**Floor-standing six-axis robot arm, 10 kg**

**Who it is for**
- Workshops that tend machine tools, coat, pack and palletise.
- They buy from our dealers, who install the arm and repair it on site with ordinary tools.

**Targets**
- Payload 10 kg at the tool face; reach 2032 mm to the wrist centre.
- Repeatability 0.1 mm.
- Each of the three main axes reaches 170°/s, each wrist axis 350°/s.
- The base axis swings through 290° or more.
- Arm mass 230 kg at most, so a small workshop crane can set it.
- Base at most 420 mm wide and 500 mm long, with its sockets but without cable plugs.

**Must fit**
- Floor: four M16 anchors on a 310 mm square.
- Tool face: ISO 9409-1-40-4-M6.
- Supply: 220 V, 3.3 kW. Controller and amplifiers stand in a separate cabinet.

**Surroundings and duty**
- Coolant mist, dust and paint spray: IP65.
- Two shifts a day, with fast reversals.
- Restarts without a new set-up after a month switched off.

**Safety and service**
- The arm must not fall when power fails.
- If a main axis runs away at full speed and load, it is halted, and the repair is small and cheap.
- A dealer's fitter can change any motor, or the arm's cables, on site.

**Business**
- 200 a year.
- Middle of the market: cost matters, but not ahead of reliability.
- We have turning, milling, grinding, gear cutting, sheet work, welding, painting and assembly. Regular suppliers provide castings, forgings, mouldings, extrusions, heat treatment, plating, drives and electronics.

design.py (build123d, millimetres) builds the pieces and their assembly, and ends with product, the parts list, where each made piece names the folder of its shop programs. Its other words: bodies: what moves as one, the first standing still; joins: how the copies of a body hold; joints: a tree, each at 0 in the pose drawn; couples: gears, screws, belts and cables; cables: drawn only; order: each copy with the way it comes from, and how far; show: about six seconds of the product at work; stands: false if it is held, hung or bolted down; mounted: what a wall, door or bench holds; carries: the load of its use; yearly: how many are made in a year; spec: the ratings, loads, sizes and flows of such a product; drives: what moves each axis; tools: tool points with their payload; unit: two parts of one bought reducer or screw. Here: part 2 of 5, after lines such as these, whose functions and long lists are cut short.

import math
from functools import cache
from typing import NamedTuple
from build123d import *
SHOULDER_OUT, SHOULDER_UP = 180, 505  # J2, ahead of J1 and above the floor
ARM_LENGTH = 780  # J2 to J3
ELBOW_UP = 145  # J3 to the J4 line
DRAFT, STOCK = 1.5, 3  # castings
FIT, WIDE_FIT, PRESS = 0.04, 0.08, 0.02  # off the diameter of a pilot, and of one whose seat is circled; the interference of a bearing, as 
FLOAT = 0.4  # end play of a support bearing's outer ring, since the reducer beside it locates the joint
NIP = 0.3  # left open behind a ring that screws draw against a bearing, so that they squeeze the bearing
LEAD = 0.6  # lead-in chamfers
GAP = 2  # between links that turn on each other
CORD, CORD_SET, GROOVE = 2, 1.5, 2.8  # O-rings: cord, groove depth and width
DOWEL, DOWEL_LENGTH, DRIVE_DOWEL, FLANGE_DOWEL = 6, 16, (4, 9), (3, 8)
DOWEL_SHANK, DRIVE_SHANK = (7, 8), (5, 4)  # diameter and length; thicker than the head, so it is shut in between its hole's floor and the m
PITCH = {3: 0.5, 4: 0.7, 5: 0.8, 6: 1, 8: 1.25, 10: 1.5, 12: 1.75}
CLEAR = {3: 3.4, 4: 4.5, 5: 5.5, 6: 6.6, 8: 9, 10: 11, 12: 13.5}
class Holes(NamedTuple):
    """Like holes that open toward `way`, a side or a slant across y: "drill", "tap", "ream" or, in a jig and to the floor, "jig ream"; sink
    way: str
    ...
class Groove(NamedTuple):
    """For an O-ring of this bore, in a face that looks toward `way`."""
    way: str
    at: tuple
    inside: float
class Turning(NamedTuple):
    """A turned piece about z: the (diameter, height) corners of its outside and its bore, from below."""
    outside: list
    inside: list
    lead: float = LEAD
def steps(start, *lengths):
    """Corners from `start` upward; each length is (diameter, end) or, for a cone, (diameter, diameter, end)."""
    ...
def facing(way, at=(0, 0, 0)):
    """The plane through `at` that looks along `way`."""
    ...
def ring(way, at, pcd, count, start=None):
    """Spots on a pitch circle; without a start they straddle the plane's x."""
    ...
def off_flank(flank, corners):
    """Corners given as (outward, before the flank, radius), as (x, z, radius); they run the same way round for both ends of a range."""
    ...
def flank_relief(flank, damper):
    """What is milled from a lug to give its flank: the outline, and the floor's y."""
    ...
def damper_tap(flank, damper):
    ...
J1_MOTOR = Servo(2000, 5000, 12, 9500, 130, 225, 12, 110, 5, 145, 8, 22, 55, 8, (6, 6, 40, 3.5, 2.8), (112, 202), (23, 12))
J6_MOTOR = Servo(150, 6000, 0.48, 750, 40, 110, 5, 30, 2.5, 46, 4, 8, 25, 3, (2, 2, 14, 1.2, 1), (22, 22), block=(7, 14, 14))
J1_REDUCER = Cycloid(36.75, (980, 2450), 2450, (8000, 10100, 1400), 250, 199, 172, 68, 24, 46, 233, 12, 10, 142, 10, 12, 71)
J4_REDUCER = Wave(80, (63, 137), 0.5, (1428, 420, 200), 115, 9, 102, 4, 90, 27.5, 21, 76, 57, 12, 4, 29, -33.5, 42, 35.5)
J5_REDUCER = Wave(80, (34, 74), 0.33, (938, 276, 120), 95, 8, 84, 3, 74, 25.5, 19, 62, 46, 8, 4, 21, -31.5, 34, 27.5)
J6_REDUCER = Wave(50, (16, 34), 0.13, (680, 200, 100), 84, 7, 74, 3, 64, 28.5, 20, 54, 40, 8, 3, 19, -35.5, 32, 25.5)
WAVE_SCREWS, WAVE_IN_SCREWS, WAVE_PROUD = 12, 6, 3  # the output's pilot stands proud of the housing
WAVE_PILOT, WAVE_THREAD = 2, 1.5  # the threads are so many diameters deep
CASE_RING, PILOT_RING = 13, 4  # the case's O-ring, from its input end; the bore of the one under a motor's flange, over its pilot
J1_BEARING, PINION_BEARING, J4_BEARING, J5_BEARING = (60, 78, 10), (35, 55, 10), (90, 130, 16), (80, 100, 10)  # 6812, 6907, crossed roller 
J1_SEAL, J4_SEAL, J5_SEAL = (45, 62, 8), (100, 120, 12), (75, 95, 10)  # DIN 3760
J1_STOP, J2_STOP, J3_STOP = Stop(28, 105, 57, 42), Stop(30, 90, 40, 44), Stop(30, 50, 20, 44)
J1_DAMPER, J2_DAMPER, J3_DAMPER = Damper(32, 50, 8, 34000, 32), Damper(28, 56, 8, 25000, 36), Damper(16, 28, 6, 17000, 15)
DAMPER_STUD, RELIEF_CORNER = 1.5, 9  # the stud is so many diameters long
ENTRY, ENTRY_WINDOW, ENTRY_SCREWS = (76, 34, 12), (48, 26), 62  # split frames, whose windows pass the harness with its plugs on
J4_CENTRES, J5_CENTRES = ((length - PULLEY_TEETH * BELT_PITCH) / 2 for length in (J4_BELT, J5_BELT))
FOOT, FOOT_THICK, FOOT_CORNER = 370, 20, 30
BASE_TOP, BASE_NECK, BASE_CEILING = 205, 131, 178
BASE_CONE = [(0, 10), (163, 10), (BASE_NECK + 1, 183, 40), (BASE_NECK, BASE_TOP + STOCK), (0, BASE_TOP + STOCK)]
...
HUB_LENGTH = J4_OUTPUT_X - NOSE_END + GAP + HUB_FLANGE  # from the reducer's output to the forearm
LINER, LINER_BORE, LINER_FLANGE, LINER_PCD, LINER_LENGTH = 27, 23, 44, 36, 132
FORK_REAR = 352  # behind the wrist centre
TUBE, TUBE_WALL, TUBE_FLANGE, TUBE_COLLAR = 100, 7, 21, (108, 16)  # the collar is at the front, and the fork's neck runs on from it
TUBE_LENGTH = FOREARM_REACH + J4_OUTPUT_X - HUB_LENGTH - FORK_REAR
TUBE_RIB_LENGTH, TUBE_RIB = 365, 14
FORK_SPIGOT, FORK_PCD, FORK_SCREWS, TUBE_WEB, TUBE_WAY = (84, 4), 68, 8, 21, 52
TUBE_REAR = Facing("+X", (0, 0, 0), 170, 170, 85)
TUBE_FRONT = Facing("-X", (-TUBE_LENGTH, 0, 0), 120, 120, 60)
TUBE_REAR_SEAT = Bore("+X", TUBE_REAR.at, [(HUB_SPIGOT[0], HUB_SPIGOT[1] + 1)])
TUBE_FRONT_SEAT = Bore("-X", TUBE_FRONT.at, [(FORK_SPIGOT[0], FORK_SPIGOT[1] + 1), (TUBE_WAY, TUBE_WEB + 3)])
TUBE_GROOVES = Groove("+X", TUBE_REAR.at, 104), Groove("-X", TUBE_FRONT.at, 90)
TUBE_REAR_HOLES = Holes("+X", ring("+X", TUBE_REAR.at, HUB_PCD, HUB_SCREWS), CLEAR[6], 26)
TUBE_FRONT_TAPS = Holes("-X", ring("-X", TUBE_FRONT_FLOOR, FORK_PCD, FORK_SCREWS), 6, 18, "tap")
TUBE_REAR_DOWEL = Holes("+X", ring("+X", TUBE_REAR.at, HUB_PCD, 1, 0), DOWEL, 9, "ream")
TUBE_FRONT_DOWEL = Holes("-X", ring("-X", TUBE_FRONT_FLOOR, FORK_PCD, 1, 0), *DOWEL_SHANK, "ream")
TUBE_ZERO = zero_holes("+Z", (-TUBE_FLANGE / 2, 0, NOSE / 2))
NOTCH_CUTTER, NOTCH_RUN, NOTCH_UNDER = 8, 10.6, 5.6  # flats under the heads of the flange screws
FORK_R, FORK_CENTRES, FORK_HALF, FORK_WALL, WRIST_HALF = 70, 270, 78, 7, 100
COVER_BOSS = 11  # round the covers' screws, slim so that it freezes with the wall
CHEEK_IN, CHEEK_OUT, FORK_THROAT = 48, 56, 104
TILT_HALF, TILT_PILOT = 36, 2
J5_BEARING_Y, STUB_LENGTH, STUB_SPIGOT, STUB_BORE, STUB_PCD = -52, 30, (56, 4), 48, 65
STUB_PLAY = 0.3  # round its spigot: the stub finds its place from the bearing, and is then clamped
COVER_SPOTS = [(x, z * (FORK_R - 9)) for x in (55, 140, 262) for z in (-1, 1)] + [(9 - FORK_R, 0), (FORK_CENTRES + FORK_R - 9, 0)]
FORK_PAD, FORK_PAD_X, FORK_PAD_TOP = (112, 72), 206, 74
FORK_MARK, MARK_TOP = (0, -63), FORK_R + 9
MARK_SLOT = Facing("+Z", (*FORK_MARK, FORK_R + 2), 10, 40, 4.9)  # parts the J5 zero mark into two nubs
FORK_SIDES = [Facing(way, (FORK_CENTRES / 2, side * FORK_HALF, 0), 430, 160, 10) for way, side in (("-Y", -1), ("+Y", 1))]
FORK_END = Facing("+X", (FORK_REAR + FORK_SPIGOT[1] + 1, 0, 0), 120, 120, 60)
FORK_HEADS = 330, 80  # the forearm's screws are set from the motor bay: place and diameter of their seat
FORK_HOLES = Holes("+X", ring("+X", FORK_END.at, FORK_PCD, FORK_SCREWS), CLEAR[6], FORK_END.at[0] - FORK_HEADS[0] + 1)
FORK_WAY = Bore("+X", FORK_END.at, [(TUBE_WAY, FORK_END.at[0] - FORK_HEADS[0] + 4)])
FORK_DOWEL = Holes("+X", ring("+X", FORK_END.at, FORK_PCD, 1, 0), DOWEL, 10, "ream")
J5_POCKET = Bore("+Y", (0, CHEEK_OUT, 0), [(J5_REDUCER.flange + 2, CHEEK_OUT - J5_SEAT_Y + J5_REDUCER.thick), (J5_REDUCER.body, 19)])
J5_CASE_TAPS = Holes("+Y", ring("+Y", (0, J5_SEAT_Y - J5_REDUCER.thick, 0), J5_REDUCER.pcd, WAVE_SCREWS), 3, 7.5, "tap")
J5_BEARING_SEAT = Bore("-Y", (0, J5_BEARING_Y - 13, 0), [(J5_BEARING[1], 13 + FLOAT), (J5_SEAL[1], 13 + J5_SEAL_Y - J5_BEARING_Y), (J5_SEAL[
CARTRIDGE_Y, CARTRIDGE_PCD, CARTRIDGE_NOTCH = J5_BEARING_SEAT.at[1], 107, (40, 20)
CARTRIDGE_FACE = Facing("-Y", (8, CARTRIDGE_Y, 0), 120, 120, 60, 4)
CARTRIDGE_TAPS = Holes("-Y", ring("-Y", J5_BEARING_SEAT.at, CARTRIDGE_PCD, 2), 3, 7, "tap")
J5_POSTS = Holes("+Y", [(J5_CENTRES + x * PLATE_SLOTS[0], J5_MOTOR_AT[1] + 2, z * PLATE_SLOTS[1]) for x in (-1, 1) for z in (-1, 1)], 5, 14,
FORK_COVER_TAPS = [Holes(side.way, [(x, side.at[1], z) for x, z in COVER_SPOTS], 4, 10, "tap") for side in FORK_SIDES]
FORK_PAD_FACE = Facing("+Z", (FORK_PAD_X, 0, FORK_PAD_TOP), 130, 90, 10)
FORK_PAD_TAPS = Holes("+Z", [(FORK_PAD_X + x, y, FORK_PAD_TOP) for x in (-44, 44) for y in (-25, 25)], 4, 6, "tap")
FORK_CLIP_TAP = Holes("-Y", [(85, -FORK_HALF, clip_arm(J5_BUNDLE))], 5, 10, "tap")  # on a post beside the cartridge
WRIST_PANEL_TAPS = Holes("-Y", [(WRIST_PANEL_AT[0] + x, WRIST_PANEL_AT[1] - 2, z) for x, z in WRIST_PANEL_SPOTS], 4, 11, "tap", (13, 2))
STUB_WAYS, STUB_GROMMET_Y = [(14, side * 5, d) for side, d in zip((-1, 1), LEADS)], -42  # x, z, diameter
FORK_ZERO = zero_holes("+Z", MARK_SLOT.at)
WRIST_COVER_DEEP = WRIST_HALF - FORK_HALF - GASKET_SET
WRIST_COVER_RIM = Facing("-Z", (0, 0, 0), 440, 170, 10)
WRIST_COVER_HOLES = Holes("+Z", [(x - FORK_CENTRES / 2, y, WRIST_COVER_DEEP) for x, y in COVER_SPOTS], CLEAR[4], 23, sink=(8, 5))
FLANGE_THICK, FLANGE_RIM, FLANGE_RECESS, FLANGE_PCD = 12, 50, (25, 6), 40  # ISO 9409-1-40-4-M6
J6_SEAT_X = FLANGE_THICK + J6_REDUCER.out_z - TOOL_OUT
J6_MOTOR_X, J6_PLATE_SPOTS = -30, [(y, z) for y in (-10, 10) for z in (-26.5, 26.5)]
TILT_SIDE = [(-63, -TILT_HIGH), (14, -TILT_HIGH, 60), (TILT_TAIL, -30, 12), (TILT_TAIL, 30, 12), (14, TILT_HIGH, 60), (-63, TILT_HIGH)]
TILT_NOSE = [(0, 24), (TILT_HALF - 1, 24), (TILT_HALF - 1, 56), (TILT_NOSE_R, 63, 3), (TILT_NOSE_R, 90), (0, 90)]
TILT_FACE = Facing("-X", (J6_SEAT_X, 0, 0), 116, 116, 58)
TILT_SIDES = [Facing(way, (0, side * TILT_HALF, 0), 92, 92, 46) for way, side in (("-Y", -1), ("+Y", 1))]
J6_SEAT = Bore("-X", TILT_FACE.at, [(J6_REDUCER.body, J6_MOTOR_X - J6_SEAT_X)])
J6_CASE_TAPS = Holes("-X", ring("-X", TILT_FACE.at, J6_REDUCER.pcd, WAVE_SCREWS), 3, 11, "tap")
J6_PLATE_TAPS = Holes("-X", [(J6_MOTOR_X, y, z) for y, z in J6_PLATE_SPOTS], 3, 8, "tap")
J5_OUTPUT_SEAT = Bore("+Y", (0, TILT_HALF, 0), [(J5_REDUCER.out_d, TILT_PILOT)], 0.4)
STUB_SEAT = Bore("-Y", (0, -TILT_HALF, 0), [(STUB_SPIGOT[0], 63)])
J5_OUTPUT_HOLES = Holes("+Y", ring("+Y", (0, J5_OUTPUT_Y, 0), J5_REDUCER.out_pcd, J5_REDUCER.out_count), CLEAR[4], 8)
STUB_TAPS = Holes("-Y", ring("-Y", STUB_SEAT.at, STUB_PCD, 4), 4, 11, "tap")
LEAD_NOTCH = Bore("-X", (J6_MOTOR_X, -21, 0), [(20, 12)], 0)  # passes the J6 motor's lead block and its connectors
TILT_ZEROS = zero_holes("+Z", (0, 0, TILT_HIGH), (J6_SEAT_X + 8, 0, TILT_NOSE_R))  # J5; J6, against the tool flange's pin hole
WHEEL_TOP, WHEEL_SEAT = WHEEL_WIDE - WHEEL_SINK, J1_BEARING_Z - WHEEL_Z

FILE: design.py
WHEEL = Turning(steps(-WHEEL_SINK, (MODULE * (WHEEL_TEETH + 2), WHEEL_TOP), (J1_BEARING[0] + 4, WHEEL_SEAT), (J1_BEARING[0] + PRESS, WHEEL_SEAT + J1_BEARING[2])),
                steps(-WHEEL_SINK, (J1_INPUT_D, 0), (SLEEVE + 4, WHEEL_SEAT + J1_BEARING[2])))
WHEEL_HOLES = Holes("+Z", ring("+Z", (0, 0, WHEEL_TOP), J1_INPUT_PCD, J1_INPUT_SCREWS), CLEAR[5], 17, sink=(9, 6))
WHEEL_VENTS = Holes("+Z", ring("+Z", (0, 0, WHEEL_TOP), 118, 4), 6.6, 20)  # let the grease pass
PINION_SEAT_END, PINION_SHANK = PINION_LENGTH - PINION_WIDE - PINION_COLLAR[1], PINION_BEARING[0] - 1
PINION_SEAT_FROM = PINION_SEAT_END - PINION_BEARING[2] - 1
PINION = Turning(steps(0, (PINION_SHANK, PINION_SEAT_FROM - 2), (PINION_SHANK, PINION_BEARING[0] + PRESS, PINION_SEAT_FROM), (PINION_BEARING[0] + PRESS, PINION_SEAT_END),
                       (PINION_COLLAR[0], PINION_LENGTH - PINION_WIDE), (MODULE * (PINION_TEETH + 2), PINION_LENGTH)), steps(0, (J1_MOTOR.shaft, PINION_LENGTH)))
CABLE_SLEEVE = Turning(steps(-SLEEVE_THICK, (SLEEVE_FLANGE, 0), (J1_REDUCER.bore - FIT, 6), (SLEEVE, SLEEVE_LENGTH - 5), (SLEEVE, SLEEVE - 3, SLEEVE_LENGTH)),
                       steps(-SLEEVE_THICK, (SLEEVE_BORE, SLEEVE_LENGTH)))
LINING_BORE, LINING_END = SLEEVE_BORE - 2 * SLEEVE_LINING, SLEEVE_THICK + SLEEVE_LENGTH + 1  # it stands out at both ends, so that no cable touches steel
SLEEVE_LINER = Turning(steps(-LINING_FLANGE[1], (LINING_FLANGE[0], 0), (SLEEVE_BORE - 0.3, LINING_END)), steps(-LINING_FLANGE[1], (LINING_BORE + 8, LINING_BORE, 1), (LINING_BORE, LINING_END)))
SLEEVE_HOLES = Holes("-Z", ring("-Z", (0, 0, -SLEEVE_THICK), SLEEVE_PCD, 4), CLEAR[4], 7)
LINING_TAPS = Holes("-Z", ring("-Z", (0, 0, -SLEEVE_THICK), LINING_PCD, 4), 3, 7, "tap")  # the liner is a slip fit at any temperature, and hangs on these screws
LINING_HOLES = Holes("-Z", ring("-Z", (0, 0, -LINING_FLANGE[1]), LINING_PCD, 4), CLEAR[3], LINING_FLANGE[1] + 1)
J1_PIN = Turning(steps(0, (J1_STOP.d, J1_STOP.length)), steps(0, (0, J1_STOP.length)), 1)
# The forearm bends J4 with 240 N m at rest and 600 while speeding up, and the reducer's own bearing is good for 258, so a crossed roller bearing carries it.
# The hub's screws nip its inner ring against the disc, and the cap's screws its outer ring against the shoulder. Both seats of the housing are bored in one set-up.
# That bearing alone locates the forearm. The reducer drives it through a bellows coupling inside the hub, which gives 0.12 sideways for 150 N and 0.3 along the axis for 25 N.
# Each of the four faces on the way has a pilot and a dowel, and its screws hold 190 N m or more by friction alone (0.1), against the peak of 137.
JOURNAL, DISC_THICK = J4_BEARING[0] - FIT / 2, J4_OUTPUT_X - J4_BEARING_X
DISC_BACK, DISC_FRONT, HUB_SHOULDER, NIP_PCD = 4, DISC_THICK + 3, DISC_THICK + J4_BEARING[2], 81.5
HUB_BACK = DISC_FRONT + NIP
BELLOWS, BELLOWS_BORES, BELLOWS_ENDS, BELLOWS_PCDS, BELLOWS_WALL, BELLOWS_FOLDS = 70, (32, 54), (6, 8), (43, 62), 0.5, 5  # of each pair, the rear and the front
BELLOWS_Z, DRIVE_THICK, DRIVE_PILOT = 12, 6, 2
BELLOWS_LENGTH = HUB_STEP - BELLOWS_Z
DRIVE_FLANGE = Turning(steps(-WAVE_PILOT, (J4_REDUCER.out_d + 6, 2), (BELLOWS, BELLOWS_Z), (BELLOWS_BORES[0] - FIT, BELLOWS_Z + DRIVE_PILOT)),
                       steps(-WAVE_PILOT, (J4_REDUCER.out_d, 0), (LINER + 0.4, BELLOWS_Z + DRIVE_PILOT)), 0.5)
DRIVE_FLANGE_HOLES = Holes("+Z", ring("+Z", (0, 0, BELLOWS_Z), J4_REDUCER.out_pcd, J4_REDUCER.out_count), CLEAR[4], BELLOWS_Z + 1, sink=(7.5, 4.5))
DRIVE_FLANGE_TAPS = Holes("+Z", ring("+Z", (0, 0, BELLOWS_Z), BELLOWS_PCDS[0], 6), 6, BELLOWS_Z + 2, "tap")
DRIVE_FLANGE_DOWELS = [Holes(way, ring("+Z", (0, 0, z), pcd, 1, turn), *DRIVE_SHANK, "jig ream")
                       for way, z, pcd, turn in (("-Z", 0, J4_REDUCER.out_pcd, 180), ("+Z", BELLOWS_Z, BELLOWS_PCDS[0], 0))]
BELLOWS_HOLES = Holes("+Z", ring("+Z", (0, 0, BELLOWS_ENDS[0]), BELLOWS_PCDS[0], len(DRIVE_FLANGE_TAPS.spots)), CLEAR[6], BELLOWS_ENDS[0] + 1)
BELLOWS_THREADS = Holes("+Z", ring("+Z", (0, 0, BELLOWS_LENGTH), BELLOWS_PCDS[1], 12), 4, BELLOWS_ENDS[1], "tap")
DRIVE_PLATE = Turning(steps(-DRIVE_PILOT, (BELLOWS_BORES[1] - FIT, 0), (HUB_BORES[1] - WIDE_FIT, DRIVE_THICK)), steps(-DRIVE_PILOT, (LINER, DRIVE_THICK)), 0.4)
DRIVE_PLATE_HOLES = [Holes("+Z", ring("+Z", (0, 0, DRIVE_THICK), pcd, 12), CLEAR[4], DRIVE_THICK + 1) for pcd in (BELLOWS_PCDS[1], NIP_PCD)]
DRIVE_PLATE_DOWELS = Holes("-Z", [(BELLOWS_PCDS[1] / 2, 0, 0), (-NIP_PCD / 2, 0, 0)], *DRIVE_SHANK, "jig ream")
KNOCK_OUTS = Holes("+Z", [(x, y, DRIVE_THICK) for x, y, _ in DRIVE_PLATE_DOWELS.spots], 3, DRIVE_THICK + 1)  # behind its pins
DISC = Turning(steps(DISC_BACK, (J4_BEARING[0] + 10, DISC_THICK), (J4_BEARING[0] + PRESS, DISC_FRONT)), steps(DISC_BACK, (HUB_BORES[0], DISC_FRONT)))
DISC_TAPS = Holes("+Z", ring("+Z", (0, 0, DISC_FRONT), NIP_PCD, 12), 4, DISC_FRONT - DISC_BACK + 1.5, "tap")
HUB = Turning(steps(HUB_BACK, (JOURNAL, HUB_SHOULDER), (J4_SEAL[0] - 3, J4_SEAL[0], HUB_SHOULDER + 5), (J4_SEAL[0], HUB_LENGTH - HUB_FLANGE), (NOSE, HUB_LENGTH), (HUB_SPIGOT[0] - FIT, HUB_LENGTH + HUB_SPIGOT[1])),
              steps(HUB_BACK, (HUB_BORES[0], HUB_STEP), (HUB_BORES[1], HUB_LENGTH + HUB_SPIGOT[1])))
HUB_HOLES = Holes("+Z", ring("+Z", (0, 0, HUB_STEP), NIP_PCD, len(DISC_TAPS.spots)), CLEAR[4], HUB_STEP - HUB_BACK + 1)
HUB_STEP_DOWEL = Holes("+Z", [(-NIP_PCD / 2, 0, HUB_STEP)], DRIVE_DOWEL[0], DRIVE_DOWEL[1] - DRIVE_SHANK[1] + 0.5, "jig ream")
CAP_BACK, CAP_SEAL = COLLAR_X - J4_BEARING_X + J4_BEARING[2], COLLAR_X - J4_SEAL_X
BEARING_CAP = Turning(steps(CAP_BACK, (J4_BEARING[1] - WIDE_FIT, NIP), (COLLAR, BEARING_CAP_THICK)), steps(CAP_BACK, (J4_BEARING[1] - 12, CAP_SEAL - 3), (J4_SEAL[1] - 8, CAP_SEAL), (J4_SEAL[1], BEARING_CAP_THICK)), 0.8)
BEARING_CAP_HOLES = Holes("+Z", ring("+Z", (0, 0, BEARING_CAP_THICK), COLLAR_PCD, len(COLLAR_TAPS.spots)), CLEAR[4], 10, sink=(7.5, 4))
HUB_TAPS = Holes("+Z", ring("+Z", (0, 0, HUB_LENGTH), HUB_PCD, HUB_SCREWS), 6, 14, "tap")
HUB_DOWEL = Holes("+Z", ring("+Z", (0, 0, HUB_LENGTH), HUB_PCD, 1, 0), *DOWEL_SHANK, "ream")
LINER_TAPS = Holes("+Z", ring("+Z", (0, 0, DRIVE_THICK), LINER_PCD, 4), 3, DRIVE_THICK + DRIVE_PILOT + 1, "tap")
LINER_THICK = 4
CABLE_LINER = Turning(steps(LINER_THICK - LINER_LENGTH, (LINER - 0.2, 0), (LINER_FLANGE, LINER_THICK)), steps(LINER_THICK - LINER_LENGTH, (LINER_BORE, LINER_THICK)))
LINER_HOLES = Holes("+Z", ring("+Z", (0, 0, LINER_THICK), LINER_PCD, 4), CLEAR[3], 6)
STUB_SHOULDER, STUB_TRACK, STUB_STEP = J5_BEARING[2] - J5_BEARING_Y - TILT_HALF, -J5_BEARING_Y - TILT_HALF - 0.5, -STUB_GROMMET_Y - TILT_HALF
STUB = Turning(steps(-STUB_SPIGOT[1], (STUB_SPIGOT[0] - STUB_PLAY, 0), (J5_SEAL[0] - 2, J5_SEAL[0], 3), (J5_SEAL[0], STUB_TRACK), (J5_BEARING[0] + PRESS, STUB_SHOULDER), (J5_BEARING[0] + 5, STUB_LENGTH)),
               steps(-STUB_SPIGOT[1], (STUB_BORE - 4, STUB_STEP), (STUB_BORE, STUB_LENGTH)))
STUB_HOLES = Holes("+Z", ring("+Z", (0, 0, STUB_LENGTH), STUB_PCD, 4), CLEAR[4], 32, sink=(8, 4.5))
CARTRIDGE_THICK, CARTRIDGE_HIGH = 3, 29
CARTRIDGE = Turning(steps(FLOAT - 3, (J5_BEARING[1] - 0.2, 0), (CARTRIDGE_PCD + 7, CARTRIDGE_THICK), (99, CARTRIDGE_HIGH)), steps(FLOAT - 3, (94, 2), (44, 4), (93, CARTRIDGE_HIGH)))
CARTRIDGE_HOLES = Holes("+Z", ring("+Z", (0, 0, CARTRIDGE_THICK), CARTRIDGE_PCD, 2), CLEAR[3], 5)
COUPLING_THICK, COUPLING_REACH = 4, 12
COUPLING = Turning(steps(-COUPLING_REACH, (J6_REDUCER.bore - FIT, 0), (J6_REDUCER.in_d, COUPLING_THICK)), steps(-COUPLING_REACH, (J6_MOTOR.shaft, COUPLING_THICK)), 0.4)
COUPLING_HOLES = Holes("+Z", ring("+Z", (0, 0, COUPLING_THICK), J6_REDUCER.in_pcd, WAVE_IN_SCREWS), CLEAR[3], 6)
# The motor ring's neck reaches to the J6 reducer's back. An O-ring in either end, and the motor's shaft seal, shut the input in; all its threads are blind.
MOTOR_RING_THICK, MOTOR_RING_LENGTH = 10, J6_MOTOR_X - J6_SEAT_X - J6_REDUCER.depth - 0.1
MOTOR_RING = Turning(steps(0, (J6_REDUCER.body - FIT, MOTOR_RING_THICK), (48, MOTOR_RING_LENGTH)), steps(0, (J6_MOTOR.pilot, 4), (J6_REDUCER.in_d + 2, MOTOR_RING_LENGTH)), 0.4)
MOTOR_RING_GROOVES = Groove("-Z", (0, 0, 0), J6_MOTOR.pilot + PILOT_RING), Groove("+Z", (0, 0, MOTOR_RING_LENGTH), 39)
MOTOR_RING_TAPS = Holes("-Z", ring("-Z", (0, 0, 0), J6_MOTOR.pcd, 4), 4, 6.2, "tap")
MOTOR_RING_HOLES = Holes("+Z", [(x, y, MOTOR_RING_THICK) for x, y in J6_PLATE_SPOTS], CLEAR[3], MOTOR_RING_THICK + 1)
NOSE_RING_HIGH, NOSE_RING_SEAT = 15, 4
NOSE_RING = Turning(steps(0.3 - J6_REDUCER.thick, (90, NOSE_RING_SEAT), (90, 70, NOSE_RING_HIGH)),
                    steps(0.3 - J6_REDUCER.thick, (J6_REDUCER.flange + 0.4, 0), (J6_REDUCER.body + 0.2, 10.5), (60, NOSE_RING_HIGH)))
NOSE_RING_HOLES = Holes("+Z", ring("+Z", (0, 0, NOSE_RING_HIGH), J6_REDUCER.pcd, WAVE_SCREWS), CLEAR[3], 17, sink=(6, NOSE_RING_HIGH - NOSE_RING_SEAT))
TOOL_FLANGE = Turning(steps(-WAVE_PILOT, (58, 5), (FLANGE_RIM, FLANGE_THICK)),
                      steps(-WAVE_PILOT, (J6_REDUCER.out_d, 0), (0, FLANGE_THICK - FLANGE_RECESS[1]), (FLANGE_RECESS[0], FLANGE_THICK)), 0.5)
FLANGE_HOLES = Holes("+Z", ring("+Z", (0, 0, FLANGE_THICK), J6_REDUCER.out_pcd, J6_REDUCER.out_count), CLEAR[3], 14, sink=(6, 4))
FLANGE_TAPS = Holes("+Z", ring("+Z", (0, 0, FLANGE_THICK), FLANGE_PCD, 4), 6, 14, "tap")
FLANGE_PIN = Holes("+Z", ring("+Z", (0, 0, FLANGE_THICK), FLANGE_PCD, 1, 0), 6, 7, "ream")
FLANGE_GROOVE = Groove("-Z", (0, 0, 0), 27)  # between the reducer's open middle and the flange's through holes
FLANGE_DOWEL_HOLE = Holes("-Z", ring("-Z", (0, 0, 0), J6_REDUCER.out_pcd, 1, 180), FLANGE_DOWEL[0], FLANGE_DOWEL[1] / 2 + 0.5, "jig ream")


# ---------------------------------------------------------------- features
def outline(*corners):
    """A polygon through (x, y) corners; a third number rounds that corner."""
    with BuildSketch() as shape:
        Polygon(*[corner[:2] for corner in corners], align=None)
        for x, y, *radius in corners:
            if radius:
                fillet(shape.vertices().sort_by_distance((x, y, 0))[0], radius[0])
    return shape.sketch


def rounded(wide, high, corner, at=(0, 0)):
    """A rectangle with round corners, which may grow to a slot or a circle."""
    with BuildSketch() as shape:
        with Locations(at):
            if wide == high == 2 * corner:
                Circle(corner)
            elif high == 2 * corner:
                SlotOverall(wide, high)
            elif corner:
                RectangleRounded(wide, high, corner)
            else:
                Rectangle(wide, high)
    return shape.sketch


def spun(profile, plane=Plane.XY):
    """The profile of (radius, height) corners, revolved about the plane's normal."""
    with BuildPart() as body:
        revolve(Plane.XZ * outline(*profile), Axis.Z)
    return plane * body.part


def half_section(turning):
    """The (radius, height) corners round a turned piece, with every square outer corner chamfered."""
    corners, section = [Vector(d / 2, z) for d, z in turning.outside + turning.inside[::-1]], []
    for before, at, after in zip(corners[-1:] + corners, corners, corners[1:] + corners[:1]):
        back, on = (before - at).normalized(), (after - at).normalized()
        section += [at + back * turning.lead, at + on * turning.lead] if at.X and on.cross(back).Z > 0.999 else [at]
    return [(round(corner.X, 3), round(corner.Y, 3)) for corner in section]


def turned(turning):
    return spun(half_section(turning))


def prism(sketch, high, plane=Plane.XY):
    with BuildPart() as body:
        extrude(sketch, amount=high, dir=(0, 0, 1))
    return plane * body.part


def drafted(sketch, up, down=0, plane=Plane.XY, edge=0, draft=DRAFT):
    """The sketch drawn out from a parting plane with draft, up and down; edge rounds the far edges."""
    with BuildPart() as body:
        if down:
            extrude(sketch, amount=down, taper=draft)
            mirror(about=Plane.XY, mode=Mode.REPLACE)
        if up:
            extrude(sketch, amount=up, taper=draft)
        if edge:
            fillet([e for e in body.edges() if e.bounding_box().size.Z < 0.01 and abs(e.center().Z) > 0.01], edge)
    return plane * body.part


def across(sketch, y0, y1, parting=0, edge=0):
    """A side outline in x and z, drafted to y0 and y1 from a parting across y."""
    return drafted(sketch, parting - y0, y1 - parting, Plane.XZ.offset(-parting), edge)


def stub(way, at, d, high, draft=3):
    """A round boss that rises from `at` along `way`."""
    return spun([(0, 0), (d / 2, 0), (d / 2 - high * math.tan(math.radians(draft)), high), (0, high)], facing(way, at))


def tube(outside, inside, bottom, top):
    return spun([(inside / 2, bottom), (outside / 2, bottom), (outside / 2, top), (inside / 2, top)])


def face_groove(inside, floor):
    """For an O-ring of this bore in the face z = 0; floor is -1 or 1, the side that the metal is on."""
    return tube(inside + CORD + GROOVE, inside + CORD - GROOVE, *sorted((0, floor * CORD_SET)))


def pitch_of(holes):
    return holes.pitch or PITCH[holes.d]


def hole_profile(holes, over=8):
    """Half a hole, from above its mouth down to the drill's point."""
    r, depth = holes.d / 2, holes.depth
    core, further = {"drill": (r, 0), "jig ream": (r, 0), "ream": (r - 0.1, 1.5)}.get(holes.kind) or (r - pitch_of(holes) / 2, 2.5 * pitch_of(holes))
    mouth = [(holes.sink[0] / 2, over), (holes.sink[0] / 2, -holes.sink[1]), (r, -holes.sink[1])] if holes.sink else [(r, 1)]
    pilot = [(core, -depth), (core, -depth - further)] if further else []
    return [(0, mouth[0][1]), *mouth, (r, -depth), *pilot, (0, -depth - further - core * math.tan(math.radians(20)))]


def drill(*groups):
    for holes in groups:
        tool = spun(hole_profile(holes))
        add([facing(holes.way, spot) * tool for spot in holes.spots], mode=Mode.SUBTRACT)


def bore(*seats):
    for seat in seats:
        profile, top = [(0, 3), (seat.steps[0][0] / 2 + seat.lead, 3)], 0
        for d, depth in seat.steps:
            profile += [(d / 2 + seat.lead, -top), (d / 2, -top - seat.lead)] * bool(seat.lead) + [(d / 2, -top)] * (top > 0 and not seat.lead) + [(d / 2, -depth)]
            top = depth
        add(spun([*profile, (0, -top)], facing(seat.way, seat.at)), mode=Mode.SUBTRACT)


def groove(*grooves):
    for way, at, inside in grooves:
        add(facing(way, at) * face_groove(inside, -1), mode=Mode.SUBTRACT)


def face_off(*faces):
    for face in faces:
        add(prism(rounded(face.wide, face.high, face.corner), face.deep, facing(face.way, face.at)), mode=Mode.SUBTRACT)


def cut_flanks(seats, damper):
    for corners, floor in (flank_relief(flank, damper) for flank in seats):
        add(prism(outline(*corners), ARM_IN - floor, Plane.XZ.offset(-ARM_IN)), mode=Mode.SUBTRACT)


def cut_dog():
    """Mills the J1 dog from below for its dampers, and taps it."""
    inner, outer, top = -J1_DAMPER.d / 2 - RELIEF_CORNER, J1_DAMPER.d / 2 + 3 * RELIEF_CORNER, J1_DAMPER_Z + J1_DAMPER.d / 2 + 1
    for end, flank in zip(J1_ENDS, J1_FLANKS):
        corners = off_flank(end, [(out, before, RELIEF_CORNER) for out, before in ((inner, 0), (outer, 0), (outer, 40), (inner, 40))])
        add(prism(outline(*corners), top - SKIRT_Z, Plane.XY.offset(SKIRT_Z)), mode=Mode.SUBTRACT)
        add(flank * spun(hole_profile(damper_tap(flank, J1_DAMPER))), mode=Mode.SUBTRACT)


def blend(builder, radius):
    """Rounds the edges that the last feature made where it met the body."""
    fillet(builder.edges(Select.NEW), radius)


# ---------------------------------------------------------------- castings: each has an outside and a room, and is then machined
@cache
def base_outside():
    with BuildPart() as base:
        add(drafted(rounded(FOOT, FOOT, FOOT_CORNER), FOOT_THICK + STOCK, plane=Plane.XY.offset(-STOCK), edge=4))
        add(spun(BASE_CONE))
        blend(base, 8)
        add(drafted(rounded(BOX_REAR + 6, BOX_WIDE, 12, (BOX_REAR / 2 + 3, 0)), BOX_TOP + STOCK, plane=Plane.XY.offset(-STOCK), edge=6, draft=1.2))
        blend(base, 5)
        with BuildPart(mode=Mode.PRIVATE) as rib:
            for z, out, thick in ((FOOT_THICK - 2, RIB_OUT, 15), (RIB_TOP, BASE_NECK + 4, 10)):
                with BuildSketch(Plane.XY.offset(z)):
                    add(rounded(out - 100, thick, 4, ((out + 100) / 2, 0)))
            loft(ruled=True)
        with PolarLocations(0, 4, 45), Locations((0, -RIB_APART), (0, RIB_APART)):
            add(rib.part)
        blend(base, 2)
        add([stub("+Z", (x, y, FOOT_THICK - 2), 46, 9) for x, y, _ in ANCHORS.spots])
        add([stub("+Z", (x, y, BOX_TOP - 2), d, z - BOX_TOP + 2) for (x, y, z), d in ((J1_STOP_AT, STOP_BOSS), (VENT_AT, 42), (BOX_PLUG_AT, 28))])
    return base.part


@cache
def base_room():
    """Cone and connector box are one room, open below, behind and through the top."""
    with BuildPart() as room:
        add(spun(BASE_ROOM))
        add(drafted(rounded(BOX_ROOM, BOX_WIDE - 20, 10, (BOX_REAR - 16 - BOX_ROOM / 2, 0)), BOX_TOP - 31, plane=Plane.XY.offset(22), edge=6))
        add(prism(rounded(*BOX_WINDOW, 14), 45, facing("+X", (BOX_REAR - 25, 0, BOX_MIDDLE))))
        bosses = [(J1_STOP_AT, STOP_BOSS, J1_STOP_AT[2] - J1_STOP_SEAT.steps[-1][1] - 7)] + [(holes.spots[0], 18, holes.spots[0][2]) for holes in (BASE_EARTH, BASE_CLIP_TAP)]
        for (x, y, _), d, end in bosses:  # they keep these holes blind
            add(stub("-Z", (x, y, BOX_TOP), d, BOX_TOP - end), mode=Mode.SUBTRACT)
    return room.part


def make_base():
    with BuildPart() as base:
        add(base_outside())
        add(base_room(), mode=Mode.SUBTRACT)
        face_off(BASE_SOLE, BASE_FACE, BASE_REAR)
        bore(BASE_SEAT, BASE_RECESS, J1_STOP_SEAT)
        groove(BASE_GROOVE, DRAIN_GROOVE)
        drill(ANCHORS, FLOOR_DOWELS, CARRIER_HOLES, CARRIER_DOWEL, FLOOR_TAPS, REAR_TAPS, BASE_EARTH, BASE_CLIP_TAP, VENT_TAP, BOX_PLUG_TAP, DRAIN_PORT, DRAIN_TAP, DRAIN_WAY, BASE_ZERO)
    return base.part


def pedestal_block():
    """The J1 motor's pedestal, drawn on to the parting."""
    with BuildPart() as block:
        add(across(rounded(PEDESTAL, 136, 0, (0, PEDESTAL_TOP - 60)), PEDESTAL_FRONT, 0))
        fillet([e for e in block.edges() if e.center().Y < -160 and e.bounding_box().size.Z > 100], 20)
        add(prism(outline((-180, 305), (-180, 240), (0, 240), (0, 257), (-131, 257)), 200, facing("+X", (-100, 0, 0))), mode=Mode.SUBTRACT)
    return block.part


@cache
def turret_outside():
    with BuildPart() as turret:
        add(spun(TURRET_DRUM))
        add(across(rounded(400, DECK - SKIRT_Z + 6, 0, (0, (DECK + SKIRT_Z - 6) / 2)), -150, 150), mode=Mode.INTERSECT)
        fillet([e for e in turret.edges().filter_by(GeomType.LINE, reverse=True) if e.center().Z > DECK - 6], 7)
        add(split(pedestal_block(), facing("-Y", (0, PEDESTAL_BACK, 0)), mode=Mode.PRIVATE))
        blend(turret, 4)
        add(across(outline(*STRUT), 0, STRUT_THICK, edge=5))
        add(across(outline(*[(*corner, 5) for corner in NECK_RIB]), -45, 0, edge=4))
        with BuildPart() as drum:
            add(on("+Y", J2_AT, 180) * spun(J2_DRUM))
            lower, upper = (off_flank(flank, lug) for flank, lug in zip(J2_FLANKS, J2_LUGS))
            add(across(outline(*lower, LUG_CROTCH, *upper), 0, LUG_END, edge=3))
            blend(drum, 2)
            add(across(rounded(CLAMP_PAD[0], 30, 3, (-SHOULDER_OUT, CLAMP_SEAT.at[2] + STOCK - 15)), *CLAMP_PAD[1:], edge=2))
        add(across(outline(*J1_DOG), -DOG_THICK / 2, DOG_THICK / 2, edge=3))
        add([stub("-Y", (x, PEDESTAL_FRONT + 2, z), 40, PEDESTAL_FRONT + 2 - y, 15) for x, y, z in PEDESTAL_PLUG.spots])
        for x in (-LUG_APART, LUG_APART):
            add(across(rounded(38, 38, 19, (x, LUG_Z)), -LUG_OUT - 2, LUG_OUT + 2, edge=3))
        add(across(rounded(2 * LUG_APART, 24, 0, (0, LUG_Z)), -LUG_OUT + 2, LUG_OUT - 2, edge=4))
    return turret.part

@cache
def turret_room():
    """The J1 gear chamber, with the pinion's well, and the recess in the deck."""
    d, bottom, top = PINION_SHELF
    with BuildPart() as room:
        add(spun(TURRET_ROOM))
        add(spun(PINION_ROOM, facing("+Z", (0, -J1_CENTRES, 0))))
        with BuildSketch(Plane.XY.offset(bottom)):
            add([rounded(d, d, d / 2, (0, -J1_CENTRES)), rounded(56, 60, 0, (0, -J1_CENTRES - 30))])
            add(circles([(0, -J1_CENTRES)], PINION_BEARING[1] - 2 * STOCK), mode=Mode.SUBTRACT)
        extrude(amount=top - bottom, mode=Mode.SUBTRACT)
        with BuildSketch(Plane.XY.offset(DECK - DECK_RECESS[2])):
            Circle(DECK_RECESS[0] / 2)
            Circle(DECK_RECESS[1] / 2, mode=Mode.SUBTRACT)
            add(rounded(DECK_RECESS[0], DECK_RECESS[0], 0, (0, PEDESTAL_BACK + 6 + DECK_RECESS[0] / 2)), mode=Mode.INTERSECT)
        extrude(amount=12)
        add(prism(rounded(DECK_RECESS[0] - 20, 20, 0), 6, Plane.XY.offset(DECK + 2)))
    return room.part


def shoulder_room():
    return spun(J2_ROOM, facing("+Y", J2_AT))


def make_turret():
    with BuildPart() as turret:
        add(turret_outside())
        add([turret_room(), shoulder_room()], mode=Mode.SUBTRACT)
        face_off(TURRET_RIM, PEDESTAL_FACE, J2_RIM, J2_MOTOR_FACE, CLAMP_SEAT)
        cut_flanks(J2_FLANKS, J2_DAMPER)
        cut_dog()
        bore(TURRET_SEAT, J1_BEARING_SEAT, J1_SEAL_SEAT, SLEEVE_HOLE, J1_MOTOR_SEAT, PINION_SEAT, J2_SEAT, J2_MOTOR_SEAT)
        groove(J1_MOTOR_GROOVE, J2_MOTOR_GROOVE)
        drill(J1_CASE_TAPS, J1_MOTOR_TAPS, J1_GREASE, PEDESTAL_PLUG, J2_CASE_TAPS, J2_MOTOR_TAPS, J2_GREASE, *LUG_TAPS, CLIP_HOLE, TURRET_CLAMP_TAPS, *J2_DAMPER_TAPS, *TURRET_ZEROS)
    return turret.part


def arm_outline(inset=0):
    """Two round ends, joined by hollow arcs that are tangent to both."""
    low, high, waist = ARM_ENDS[0] - inset, ARM_ENDS[1] - inset, ARM_WAIST + inset
    z = ((waist + low) ** 2 - (waist + high) ** 2 + ARM_LENGTH**2) / (2 * ARM_LENGTH)
    x = math.sqrt((waist + low) ** 2 - z**2)
    a, b = (x * low / (waist + low), z * low / (waist + low)), (x * high / (waist + high), ARM_LENGTH + (z - ARM_LENGTH) * high / (waist + high))
    with BuildSketch() as shape:
        with BuildLine():
            ThreePointArc((-a[0], a[1]), (0, -low), a)
            ThreePointArc((-b[0], b[1]), (0, ARM_LENGTH + high), b)
            for side in (-1, 1):
                ThreePointArc((side * a[0], a[1]), (side * (x - waist), z), (side * b[0], b[1]))
        make_face()
    return shape.sketch


def arm_steps():
    """The outlines of the flat pads at both ends of the outer face."""
    return [outline(*SHOULDER_STEP), Pos(0, ARM_LENGTH) * outline(*ELBOW_STEP)]


def pear(z0, r0, z1, r1):
    """Two circles on the arm's middle line and the tangents between them."""
    lean = (r0 - r1) / (z1 - z0)
    a, b = [(r * math.sqrt(1 - lean**2), z + r * lean) for z, r in ((z0, r0), (z1, r1))]
    with BuildSketch() as shape:
        with BuildLine():
            ThreePointArc((-a[0], a[1]), (0, z0 - r0), a)
            ThreePointArc((-b[0], b[1]), (0, z1 + r1), b)
            for side in (-1, 1):
                Line((side * a[0], a[1]), (side * b[0], b[1]))
        make_face()
    return shape.sketch


@cache
def arm_outside():
    with BuildPart() as arm:
        add(across(arm_outline(), ARM_IN, ARM_OUT, ARM_PARTING, edge=14))
        for step in arm_steps():
            add(drafted(offset(step, 5, mode=Mode.PRIVATE), ARM_OUT - ARM_PAD, plane=facing("-Y", (0, ARM_OUT + STOCK, 0)), draft=8), mode=Mode.SUBTRACT)
        for pocket in ARM_POCKETS:
            add(drafted(pear(*pocket), ARM_PAD - ARM_FLOOR + 1, plane=facing("-Y", (0, ARM_PAD + STOCK + 1, 0)), edge=2, draft=3), mode=Mode.SUBTRACT)
        for z in HATCH_LEVELS:
            add(across(rounded(HATCH[0] + 2, HATCH[1] + 2, HATCH[1] / 2 + 1, (0, z)), ARM_OUT - 2, HATCH_Y + STOCK, ARM_OUT - 2))
    return arm.part


def entry_rim(z):
    """Reaches from one side wall to the other. It leads the beam's load round a window, and keeps the frame's threads blind."""
    thick, top, foot = ENTRY_RIM
    side = outline((ARM_IN, z - foot / 2), (ARM_IN + thick, z - top / 2, 20), (ARM_IN + thick, z + top / 2, 20), (ARM_IN, z + foot / 2))
    return prism(side, 2 * ARM_ENDS[0], Plane.YZ.offset(-ARM_ENDS[0]))


@cache
def arm_room():
    """The hollow beam, which carries the harness; it opens under the two hatches and, on the other face, under the two entry frames."""
    with BuildPart() as room:
        add(across(arm_outline(ARM_WALL), ARM_IN + ARM_WALL, ARM_OUT - ARM_WALL, ARM_PARTING, edge=8))
        add(across(rounded(130, ARM_HOLLOW[1] - ARM_HOLLOW[0], 30, (0, sum(ARM_HOLLOW) / 2)), ARM_IN, ARM_OUT, ARM_PARTING), mode=Mode.INTERSECT)
        add(stub("+Y", (0, ARM_IN, J2_STOP_OUT), STOP_BOSS, ARM_STOP_SEATS[0].steps[-1][1] + 7), mode=Mode.SUBTRACT)  # boss round the stop pin
        add([stub("-Y", (x, ARM_OUT, z), 13, 15) for x, _, z in HATCH_TAPS.spots], mode=Mode.SUBTRACT)  # keep the hatches' threads blind
        add([entry_rim(z) for z in ENTRY_LEVELS], mode=Mode.SUBTRACT)
        add([stub("-Y", (x, ARM_OUT, z), 15, ARM_OUT - y) for x, y, z in [ARM_EARTH_SEAT.at]], mode=Mode.SUBTRACT)
        for z in ENTRY_LEVELS:
            add(across(rounded(*ENTRY_WINDOW, 6, (0, z)), ARM_IN - 24, ARM_IN + 20, ARM_IN + 20))
            add(stub("-Y", (0, ARM_IN + ENTRY_RIM[0] + 1, z), ENTRY_MOUTH, 14, 30))
        for z in HATCH_LEVELS:
            add(across(rounded(*HATCH_HOLE, HATCH_HOLE[1] / 2, (0, z)), ARM_OUT - 10, ARM_OUT + 24, ARM_OUT - 10))
    return room.part


def make_upper_arm():
    with BuildPart() as arm:
        add(arm_outside())
        add(arm_room(), mode=Mode.SUBTRACT)
        for step in arm_steps():
            wall = offset(step, STEP_FILLET - CAP_INSET, mode=Mode.PRIVATE)
            add(drafted(wall, 30, plane=facing("-Y", (0, ARM_PAD + 30, 0)), edge=STEP_FILLET, draft=0), mode=Mode.SUBTRACT)
        face_off(*HATCH_FACES, *ENTRY_FACES)
        bore(*ARM_SEATS, *ARM_HEADS, *ARM_STOP_SEATS, ARM_EARTH_SEAT)
        drill(*ARM_HOLES, OUTLET_WAYS, OUTLET_TAPS, ARM_DOWELS, ARM_EARTH, ENTRY_TAPS, CAP_TAPS, HATCH_TAPS, *ARM_ZEROS)
    return arm.part


def webbed(radius, corner, top):
    """The J3 drum's outline, with the web that runs up from it to the corner under the nose."""
    turn = math.atan2(corner[1], corner[0]) + math.acos(radius / math.hypot(*corner))
    touch = (radius * math.cos(turn), radius * math.sin(turn))
    rear = (math.sqrt(radius**2 - top**2), top)
    with BuildSketch() as shape:
        with BuildLine():
            ThreePointArc(touch, (0, -radius), rear)
            Polyline(rear, *[(rear[0] - 10, corner[1])] * (corner[1] > top), corner, touch)
        make_face()
        fillet([v for v in shape.vertices() if v.Y > top - 1 and (v.X < 0 or corner[1] == top)], 9)
    return shape.sketch


@cache
def elbow_outside():
    with BuildPart() as elbow:
        add(across(rounded(260, ELBOW_HIGH - ELBOW_LOW, 20, (ELBOW_FRONT + 130, (ELBOW_HIGH + ELBOW_LOW) / 2)), -ELBOW_HALF, ELBOW_HALF, edge=14))
        add(across(rounded(400, 400, 0, (ELBOW_REAR + 5 - 200, ELBOW_UP)), -90, 90), mode=Mode.INTERSECT)
        add(across(webbed(ELBOW_DRUM, ELBOW_WEB, 80), 2 - ELBOW_HALF, ELBOW_HALF - 5, edge=3))
        blend(elbow, 3)
        add(spun(J3_RING, facing("+Y")))
        with BuildPart():  # the nose, flared into the front wall
            with BuildSketch(facing("-X", (ELBOW_FRONT + 8, 0, ELBOW_UP + FLARE_UP))):
                Ellipse(NOSE_FLARE[1] - 1, NOSE_FLARE[2])
            with BuildSketch(facing("-X", (NOSE_FLARE[0], 0, ELBOW_UP))):
                Ellipse(NOSE / 2 + 1, NOSE / 2 + 2)
            loft()
            add(spun([(0, COLLAR_X - ELBOW_FRONT), (NOSE / 2, COLLAR_X - ELBOW_FRONT), (NOSE / 2, -COLLAR_LONG - 6, 4), (COLLAR / 2, -COLLAR_LONG, 3), (COLLAR / 2, 10), (0, 10)], facing("-X", NOSE_FACE.at)))
            add(across(rounded(300, 400, 0, (COLLAR_X - 5 + 150, ELBOW_UP)), -90, 90), mode=Mode.INTERSECT)
        for x in ELBOW_PADS:  # pads for the user's valves
            add(across(rounded(26, 20, 0, (x, ELBOW_PAD_TOP - 6)), -48, 48))
            blend(elbow, 2)
        add(across(outline(*GUSSET), 0, GUSSET_THICK, edge=5))
        for flank in J3_FLANKS:
            add(across(outline(*off_flank(flank, J3_LUG)), 0, LUG_END, edge=2))
        pocket = drafted(webbed(ELBOW_POCKET, (-88, POCKET_TOP), POCKET_TOP), 0, ELBOW_HALF + 2 + J3_FACE - STOCK, Plane.XZ.offset(ELBOW_HALF + 2), edge=4, draft=2)
        add([pocket, spun(J3_ROOM, facing("+Y"))], mode=Mode.SUBTRACT)
    return elbow.part


@cache
def elbow_room():
    """The J4 motor's room, open behind and through the nose."""
    low, high, front = ELBOW_LOW + ELBOW_WALL, ELBOW_HIGH - ELBOW_WALL, ELBOW_FRONT + ELBOW_WALL
    with BuildPart() as room:
        add(across(rounded(ELBOW_REAR - 13 - front, high - low, 9, ((ELBOW_REAR - 13 + front) / 2, (high + low) / 2)), 7 - ELBOW_HALF, ELBOW_HALF - 7, edge=6))
        add(stub("+Y", (0, -ELBOW_HALF, 0), 2 * ELBOW_DRUM + 2, 2 * ELBOW_HALF, 0), mode=Mode.SUBTRACT)
        add([stub("+X", (front - 4, y, z), 19, x - front + 4, 2) for x, y, z in J4_POSTS.spots], mode=Mode.SUBTRACT)
        add(across(rounded(80, ELBOW_OPENING[2] - ELBOW_OPENING[1], 0, (ELBOW_REAR - 5, sum(ELBOW_OPENING[1:]) / 2)), -ELBOW_OPENING[0] / 2, ELBOW_OPENING[0] / 2, edge=6))
        for x, y, z in BRACKET_TAPS.spots:  # lugs on the side walls
            add([prism(rounded(40, 16, 8, (y + math.copysign(12, y), z)), 15, facing("+X", (x - 19, 0, 0))), stub("+X", (x - 5, y, z), 12, 5, 0)], mode=Mode.SUBTRACT)
        add(spun(NOSE_ROOM, facing("-X", (0, 0, ELBOW_UP))))
    return room.part


def make_elbow_housing():
    with BuildPart() as elbow:
        add(elbow_outside())
        add(elbow_room(), mode=Mode.SUBTRACT)
        face_off(ELBOW_RIM, HARNESS_WAY, NOSE_FACE, J3_RIM, ELBOW_PAD_GAP, *ELBOW_PAD_FACES)
        cut_flanks(J3_FLANKS, J3_DAMPER)
        bore(J4_SEAT, J3_SEAT, J3_MOTOR_FACE, J3_MOTOR_SEAT)
        add(facing("+X", CAP_RING[1]) * tube(CAP_RING[0], 0, 0, GROOVE), mode=Mode.SUBTRACT)
        groove(J3_MOTOR_GROOVE)
        drill(COLLAR_TAPS, J4_CASE_TAPS, J4_POSTS, ELBOW_COVER_TAPS, J3_CASE_TAPS, J3_MOTOR_TAPS, J3_GREASE, *J3_DAMPER_TAPS, ELBOW_PAD_TAPS, BRACKET_TAPS, ELBOW_CLIP_TAP, ELBOW_CLAMP_TAPS, *ELBOW_ZEROS)
    return elbow.part


def elbow_cover_outline(inset=0):
    return rounded(2 * (ELBOW_HALF - inset), ELBOW_HIGH - ELBOW_LOW - 2 - 2 * inset, 18 - inset, (0, (ELBOW_HIGH + ELBOW_LOW) / 2))


ELBOW_COVER_CAST = facing("+X", (COVER_X - COVER_STOCK, 0, 0)), ELBOW_COVER_END - COVER_X + COVER_STOCK  # its rim as cast, and its depth


def elbow_cover_outside():
    rim, deep = ELBOW_COVER_CAST
    return drafted(elbow_cover_outline(), deep, plane=rim, edge=15)


@cache
def elbow_cover_room():
    rim, deep = ELBOW_COVER_CAST
    with BuildPart() as room:
        add(drafted(elbow_cover_outline(COVER_WALL), deep - COVER_WALL, plane=rim, edge=11))
        for _, y, z in ELBOW_COVER_TAPS.spots:  # screw columns, joined to the walls
            add(drafted(rounded(24, 15, 7.5, (y + math.copysign(4.5, y), z)), 0, deep, rim.offset(deep)), mode=Mode.SUBTRACT)
            blend(room, 2)
        add(drafted(rounded(140, 14, 4, (0, ELBOW_LOW + 5)), 0, deep, rim.offset(deep)), mode=Mode.SUBTRACT)  # thick floor for the grommet
    return room.part


def make_elbow_cover():
    with BuildPart() as cover:
        add(elbow_cover_outside())
        add(elbow_cover_room(), mode=Mode.SUBTRACT)
        face_off(ELBOW_COVER_RIM, COVER_NOTCH)
        drill(ELBOW_COVER_HOLES)
    return cover.part


@cache
def tube_outside():
    flange, collar = TUBE_FLANGE + 1, TUBE_LENGTH - TUBE_COLLAR[1]
    with BuildPart() as tube:
        add(spun([(0, -8), (NOSE / 2, -8), (NOSE / 2, flange, 3), (TUBE / 2, flange + 3, 4),
                  (TUBE / 2, collar - 12, 12), (TUBE_COLLAR[0] / 2, collar, 6), (TUBE_COLLAR[0] / 2, TUBE_LENGTH + 8), (0, TUBE_LENGTH + 8)], facing("-X")))
        add(across(rounded(TUBE_LENGTH + 10, 200, 0, (-TUBE_LENGTH / 2, 0)), -80, 80), mode=Mode.INTERSECT)
        with BuildPart(mode=Mode.PRIVATE) as rib:
            for x, out in ((-flange + 4, NOSE / 2 - 1), (-TUBE_RIB_LENGTH, TUBE / 2 - 1)):
                with BuildSketch(facing("+X", (x, 0, 0))):
                    add(outline((40, -TUBE_RIB / 2 - 1), (out, 1 - TUBE_RIB / 2, 4), (out, TUBE_RIB / 2 - 1, 4), (40, TUBE_RIB / 2 + 1)))
            loft(ruled=True)
        add([rib.part.rotate(Axis.X, 90 * k) for k in range(4)])
    return tube.part


def tube_room():
    r, web = TUBE / 2 - TUBE_WALL, TUBE_LENGTH - TUBE_WEB
    return spun([(0, -45), (r, -36), (r, web, 2), (TUBE_WAY / 2 - STOCK, web), (TUBE_WAY / 2 - STOCK, TUBE_LENGTH + 36), (0, TUBE_LENGTH + 42)], facing("-X"))


def make_forearm_tube():
    with BuildPart() as tube:
        add(tube_outside())
        add(tube_room(), mode=Mode.SUBTRACT)
        face_off(TUBE_REAR, TUBE_FRONT)
        bore(TUBE_REAR_SEAT, TUBE_FRONT_SEAT)
        groove(*TUBE_GROOVES)
        for _, y, z in TUBE_REAR_HOLES.spots:
            mouth = facing("+Y" if y > 0 else "-Y", (-TUBE_FLANGE - NOTCH_CUTTER / 2, y - math.copysign(NOTCH_UNDER, y), z))
            add(prism(Rot(0, 0, 90) * rounded(NOTCH_RUN + NOTCH_CUTTER, NOTCH_CUTTER, NOTCH_CUTTER / 2), 60, mouth), mode=Mode.SUBTRACT)
        drill(TUBE_REAR_HOLES, TUBE_FRONT_TAPS, TUBE_REAR_DOWEL, TUBE_FRONT_DOWEL, TUBE_ZERO)
    return tube.part


def wrist_outline(inset=0, middle=FORK_CENTRES / 2):
    return rounded(FORK_CENTRES + 2 * (FORK_R - inset), 2 * (FORK_R - inset), FORK_R - inset, (middle, 0))


@cache
def fork_outside():
    with BuildPart() as fork:
        add(prism(wrist_outline(), 200, Plane.XZ.offset(-100)))
        add(stub("+X", (FORK_CENTRES, 0, 0), TUBE_COLLAR[0], FORK_REAR + 20 - FORK_CENTRES, 0))
        blend(fork, 8)
        add(drafted(rounded(600, 2 * FORK_HALF + 10, 0, (FORK_END.at[0] + 4.5 - 300, 0)), 90, 90), mode=Mode.INTERSECT)
        for side in (-1, 1):  # the gap between the cheeks widens from the parting
            gap = rounded(240, 2 * CHEEK_IN + 4, 20, (FORK_THROAT + 2 - 120, 0))
            add(drafted(gap, *(0, 76)[::side], plane=Plane.XY.offset(76 * side)), mode=Mode.SUBTRACT)
        for way, side in (("+Y", 1), ("-Y", -1)):  # bosses for the J5 reducer and for the idle side's seal
            with BuildPart():
                add(stub(way, (0, side * TILT_HALF, 0), J5_REDUCER.flange + 15, CHEEK_OUT - TILT_HALF, 0))
                add(drafted(rounded(200, 60, 0, (0, side * (TILT_HALF + GAP + 30))), 60, 60), mode=Mode.INTERSECT)
        add(drafted(rounded(*FORK_PAD, 10, (FORK_PAD_X, 0)), FORK_PAD_TOP + 4 - FORK_R, plane=Plane.XY.offset(FORK_R - 2), draft=10))
        blend(fork, 2)
        add(drafted(rounded(36, 20, 6, FORK_MARK), MARK_TOP - FORK_R + 4, plane=Plane.XY.offset(FORK_R - 4), edge=2, draft=10))
    return fork.part


@cache
def fork_room():
    """A shallow tray under each cover, the motor bay between them, and the cable way to the forearm."""
    with BuildPart() as room:
        for side in (-1, 1):
            add(prism(wrist_outline(FORK_WALL), 50, Plane.XZ.offset(-side * (CHEEK_OUT + 25) - 25)))
        with BuildPart():
            add(prism(wrist_outline(FORK_WALL), CHEEK_IN + CHEEK_OUT, Plane.XZ.offset(-CHEEK_IN)))
            add(prism(rounded(FORK_CENTRES + 58 - FORK_THROAT - 9, 160, 8, ((FORK_CENTRES + 58 + FORK_THROAT + 9) / 2, -20)), 160, Plane.XY.offset(-80)), mode=Mode.INTERSECT)
        add(prism(rounded(88, 68, 6, (J5_CENTRES - 7, 0)), 20, Plane.XZ.offset(-CHEEK_OUT - 4)))  # window for the motor
        for side in (-1, 1):
            way, wall = "+Y" if side > 0 else "-Y", side * (CHEEK_OUT - 6)
            add([stub(way, (x, wall, z), COVER_BOSS, FORK_HALF - CHEEK_OUT + 14, 0) for x, z in COVER_SPOTS], mode=Mode.SUBTRACT)
        add([stub("+Y", (x, CHEEK_OUT - 4, z), 18, y - CHEEK_OUT + 4, 0) for x, y, z in J5_POSTS.spots], mode=Mode.SUBTRACT)
        add(stub("-Y", (0, 4 - CHEEK_OUT, 0), J5_BEARING[1] + 14, 6 - CHEEK_OUT - CARTRIDGE_Y, 0), mode=Mode.SUBTRACT)
        add(stub("-Y", (0, CHEEK_OUT + 4, 0), J5_REDUCER.body - 6, 2 * CHEEK_OUT + 18, 0))
        seat, d = FORK_HEADS
        add(spun([(0, 300), (d / 2 + 2, 300), (d / 2 + 2, seat - STOCK, 2), (TUBE_WAY / 2 - STOCK, seat - STOCK), (TUBE_WAY / 2 - STOCK, FORK_REAR + 32), (0, FORK_REAR + 38)], facing("+X")))
        add([stub("-Y", (x, 6 - CHEEK_OUT, z), 15, FORK_HALF - CHEEK_OUT + 14, 0) for x, _, z in FORK_CLIP_TAP.spots], mode=Mode.SUBTRACT)
        for x, y, z in WRIST_PANEL_TAPS.spots:  # lugs on the bay's roof and floor
            add([prism(Rot(0, 0, 90) * rounded(32, 16, 8, (z + math.copysign(8, z), -x)), 15, facing("-Y", (0, y + 19, 0))), stub("-Y", (x, y + 5, z), 12, 5, 0)], mode=Mode.SUBTRACT)
        add(drafted(rounded(700, 2 * WRIST_HALF + 8, 0, (FORK_CENTRES / 2, 0)), 90, 90), mode=Mode.INTERSECT)
    return room.part


def make_wrist_fork():
    with BuildPart() as fork:
        add(fork_outside())
        add(fork_room(), mode=Mode.SUBTRACT)
        face_off(*FORK_SIDES, FORK_END, FORK_PAD_FACE, MARK_SLOT, CARTRIDGE_FACE)
        r, high = (FORK_SPIGOT[0] - WIDE_FIT) / 2, FORK_SPIGOT[1] + 1
        add(spun([(r, -0.1), (60, -0.1), (60, high + 1), (r - LEAD - 1, high + 1), (r, high - LEAD)], facing("+X", (FORK_REAR, 0, 0))), mode=Mode.SUBTRACT)
        bore(J5_POCKET, J5_BEARING_SEAT, FORK_WAY)
        add(stub("-X", (FORK_HEADS[0], 0, 0), FORK_HEADS[1], 6, 0), mode=Mode.SUBTRACT)
        drill(FORK_HOLES, FORK_DOWEL, J5_CASE_TAPS, J5_POSTS, CARTRIDGE_TAPS, *FORK_COVER_TAPS, FORK_PAD_TAPS, FORK_ZERO, FORK_CLIP_TAP, WRIST_PANEL_TAPS)
    return fork.part


WRIST_COVER_CAST = Plane.XY.offset(-COVER_STOCK), WRIST_COVER_DEEP + COVER_STOCK


def wrist_cover_outside():
    rim, deep = WRIST_COVER_CAST
    return drafted(wrist_outline(0, 0), deep, plane=rim, edge=10)


@cache
def wrist_cover_room():
    rim, deep = WRIST_COVER_CAST
    with BuildPart() as room:
        add(drafted(wrist_outline(COVER_WALL + 1, 0), deep - COVER_WALL, plane=rim, edge=6))
        add([stub("-Z", (x, y, z), 15, deep, 2) for x, y, z in WRIST_COVER_HOLES.spots], mode=Mode.SUBTRACT)
        blend(room, 2)
    return room.part

def make_wrist_cover():
    with BuildPart() as cover:
        add(wrist_cover_outside())
        add(wrist_cover_room(), mode=Mode.SUBTRACT)
        face_off(WRIST_COVER_RIM)
        drill(WRIST_COVER_HOLES)
    return cover.part


@cache
def tilt_outside():
    with BuildPart() as body:
        add(across(outline(*TILT_SIDE), -31, 31, edge=8))
        add(spun(TILT_NOSE, facing("-X")))
        add(across(rounded(82, 82, 41), -TILT_HALF - 2, TILT_HALF + 2))
        blend(body, 2)
        add(across(rounded(200, 200, 0, (J6_SEAT_X - 3.5 + 100, 0)), -50, 50), mode=Mode.INTERSECT)
    return body.part


@cache
def tilt_room():
    """The J6 motor's pocket, open to the front and to the idle stub."""
    with BuildPart() as room:
        add(prism(rounded(J6_MOTOR.frame + 6, J6_MOTOR.frame + 6, 4), J6_MOTOR.length + 2, facing("+X", (J6_MOTOR_X, 0, 0))))
        fillet(room.faces().sort_by(Axis.X)[-1].edges(), 2)
        add(spun([(0, 26), (21, 26), (21, 33), (29, 33), (29, 104), (0, 110)], facing("-X")))
        add(spun([(0, 0), (22, 0), (22, TILT_HALF + 2), (21, 58), (0, 58)], facing("-Y")))
    return room.part


def make_tilting_body():
    with BuildPart() as body:
        add(tilt_outside())
        add(tilt_room(), mode=Mode.SUBTRACT)
        face_off(TILT_FACE, *TILT_SIDES)
        bore(J6_SEAT, J5_OUTPUT_SEAT, STUB_SEAT, LEAD_NOTCH)
        drill(J6_CASE_TAPS, J6_PLATE_TAPS, J5_OUTPUT_HOLES, STUB_TAPS, TILT_ZEROS)
    return body.part


# ---------------------------------------------------------------- turned pieces
def tooth_gaps(teeth, bottom, top):
    """The gaps of a spur gear, 20 degree involute, with a tooth on +x."""
    pitch, pressure = MODULE * teeth / 2, math.radians(20)
    base, tip = pitch * math.cos(pressure), pitch + 1.1 * MODULE
    start = max(pitch - MODULE, base + 0.05)
    flank = []
    for r in (start + (tip - start) * k / 5 for k in range(6)):
        roll = math.acos(base / r)
        half = (math.pi * MODULE / 2 + BACKLASH) / (2 * pitch) + math.tan(roll) - roll - math.tan(pressure) + pressure
        flank.append((r * math.cos(half), r * math.sin(half)))
    other = [(x, -y) for x, y in flank]
    with BuildSketch() as gap:
        with BuildLine():
            Spline(flank)
            ThreePointArc(flank[0], (pitch - 1.25 * MODULE, 0), other[0])
            Spline(other)
            Line(flank[-1], other[-1])
        make_face()
    cutter = prism(gap.sketch, top - bottom + 2, Plane.XY.offset(bottom - 1))
    return [Rot(0, 0, (k + 0.5) * 360 / teeth) * cutter for k in range(teeth)]


def keyway(motor, bottom, top):
    """DIN 6885 keyway of a hub on this motor's shaft, toward +x."""
    out = motor.shaft / 2 + motor.key[4]
    return prism(rounded(out, motor.key[0], 0, (out / 2, 0)), top - bottom, Plane.XY.offset(bottom))
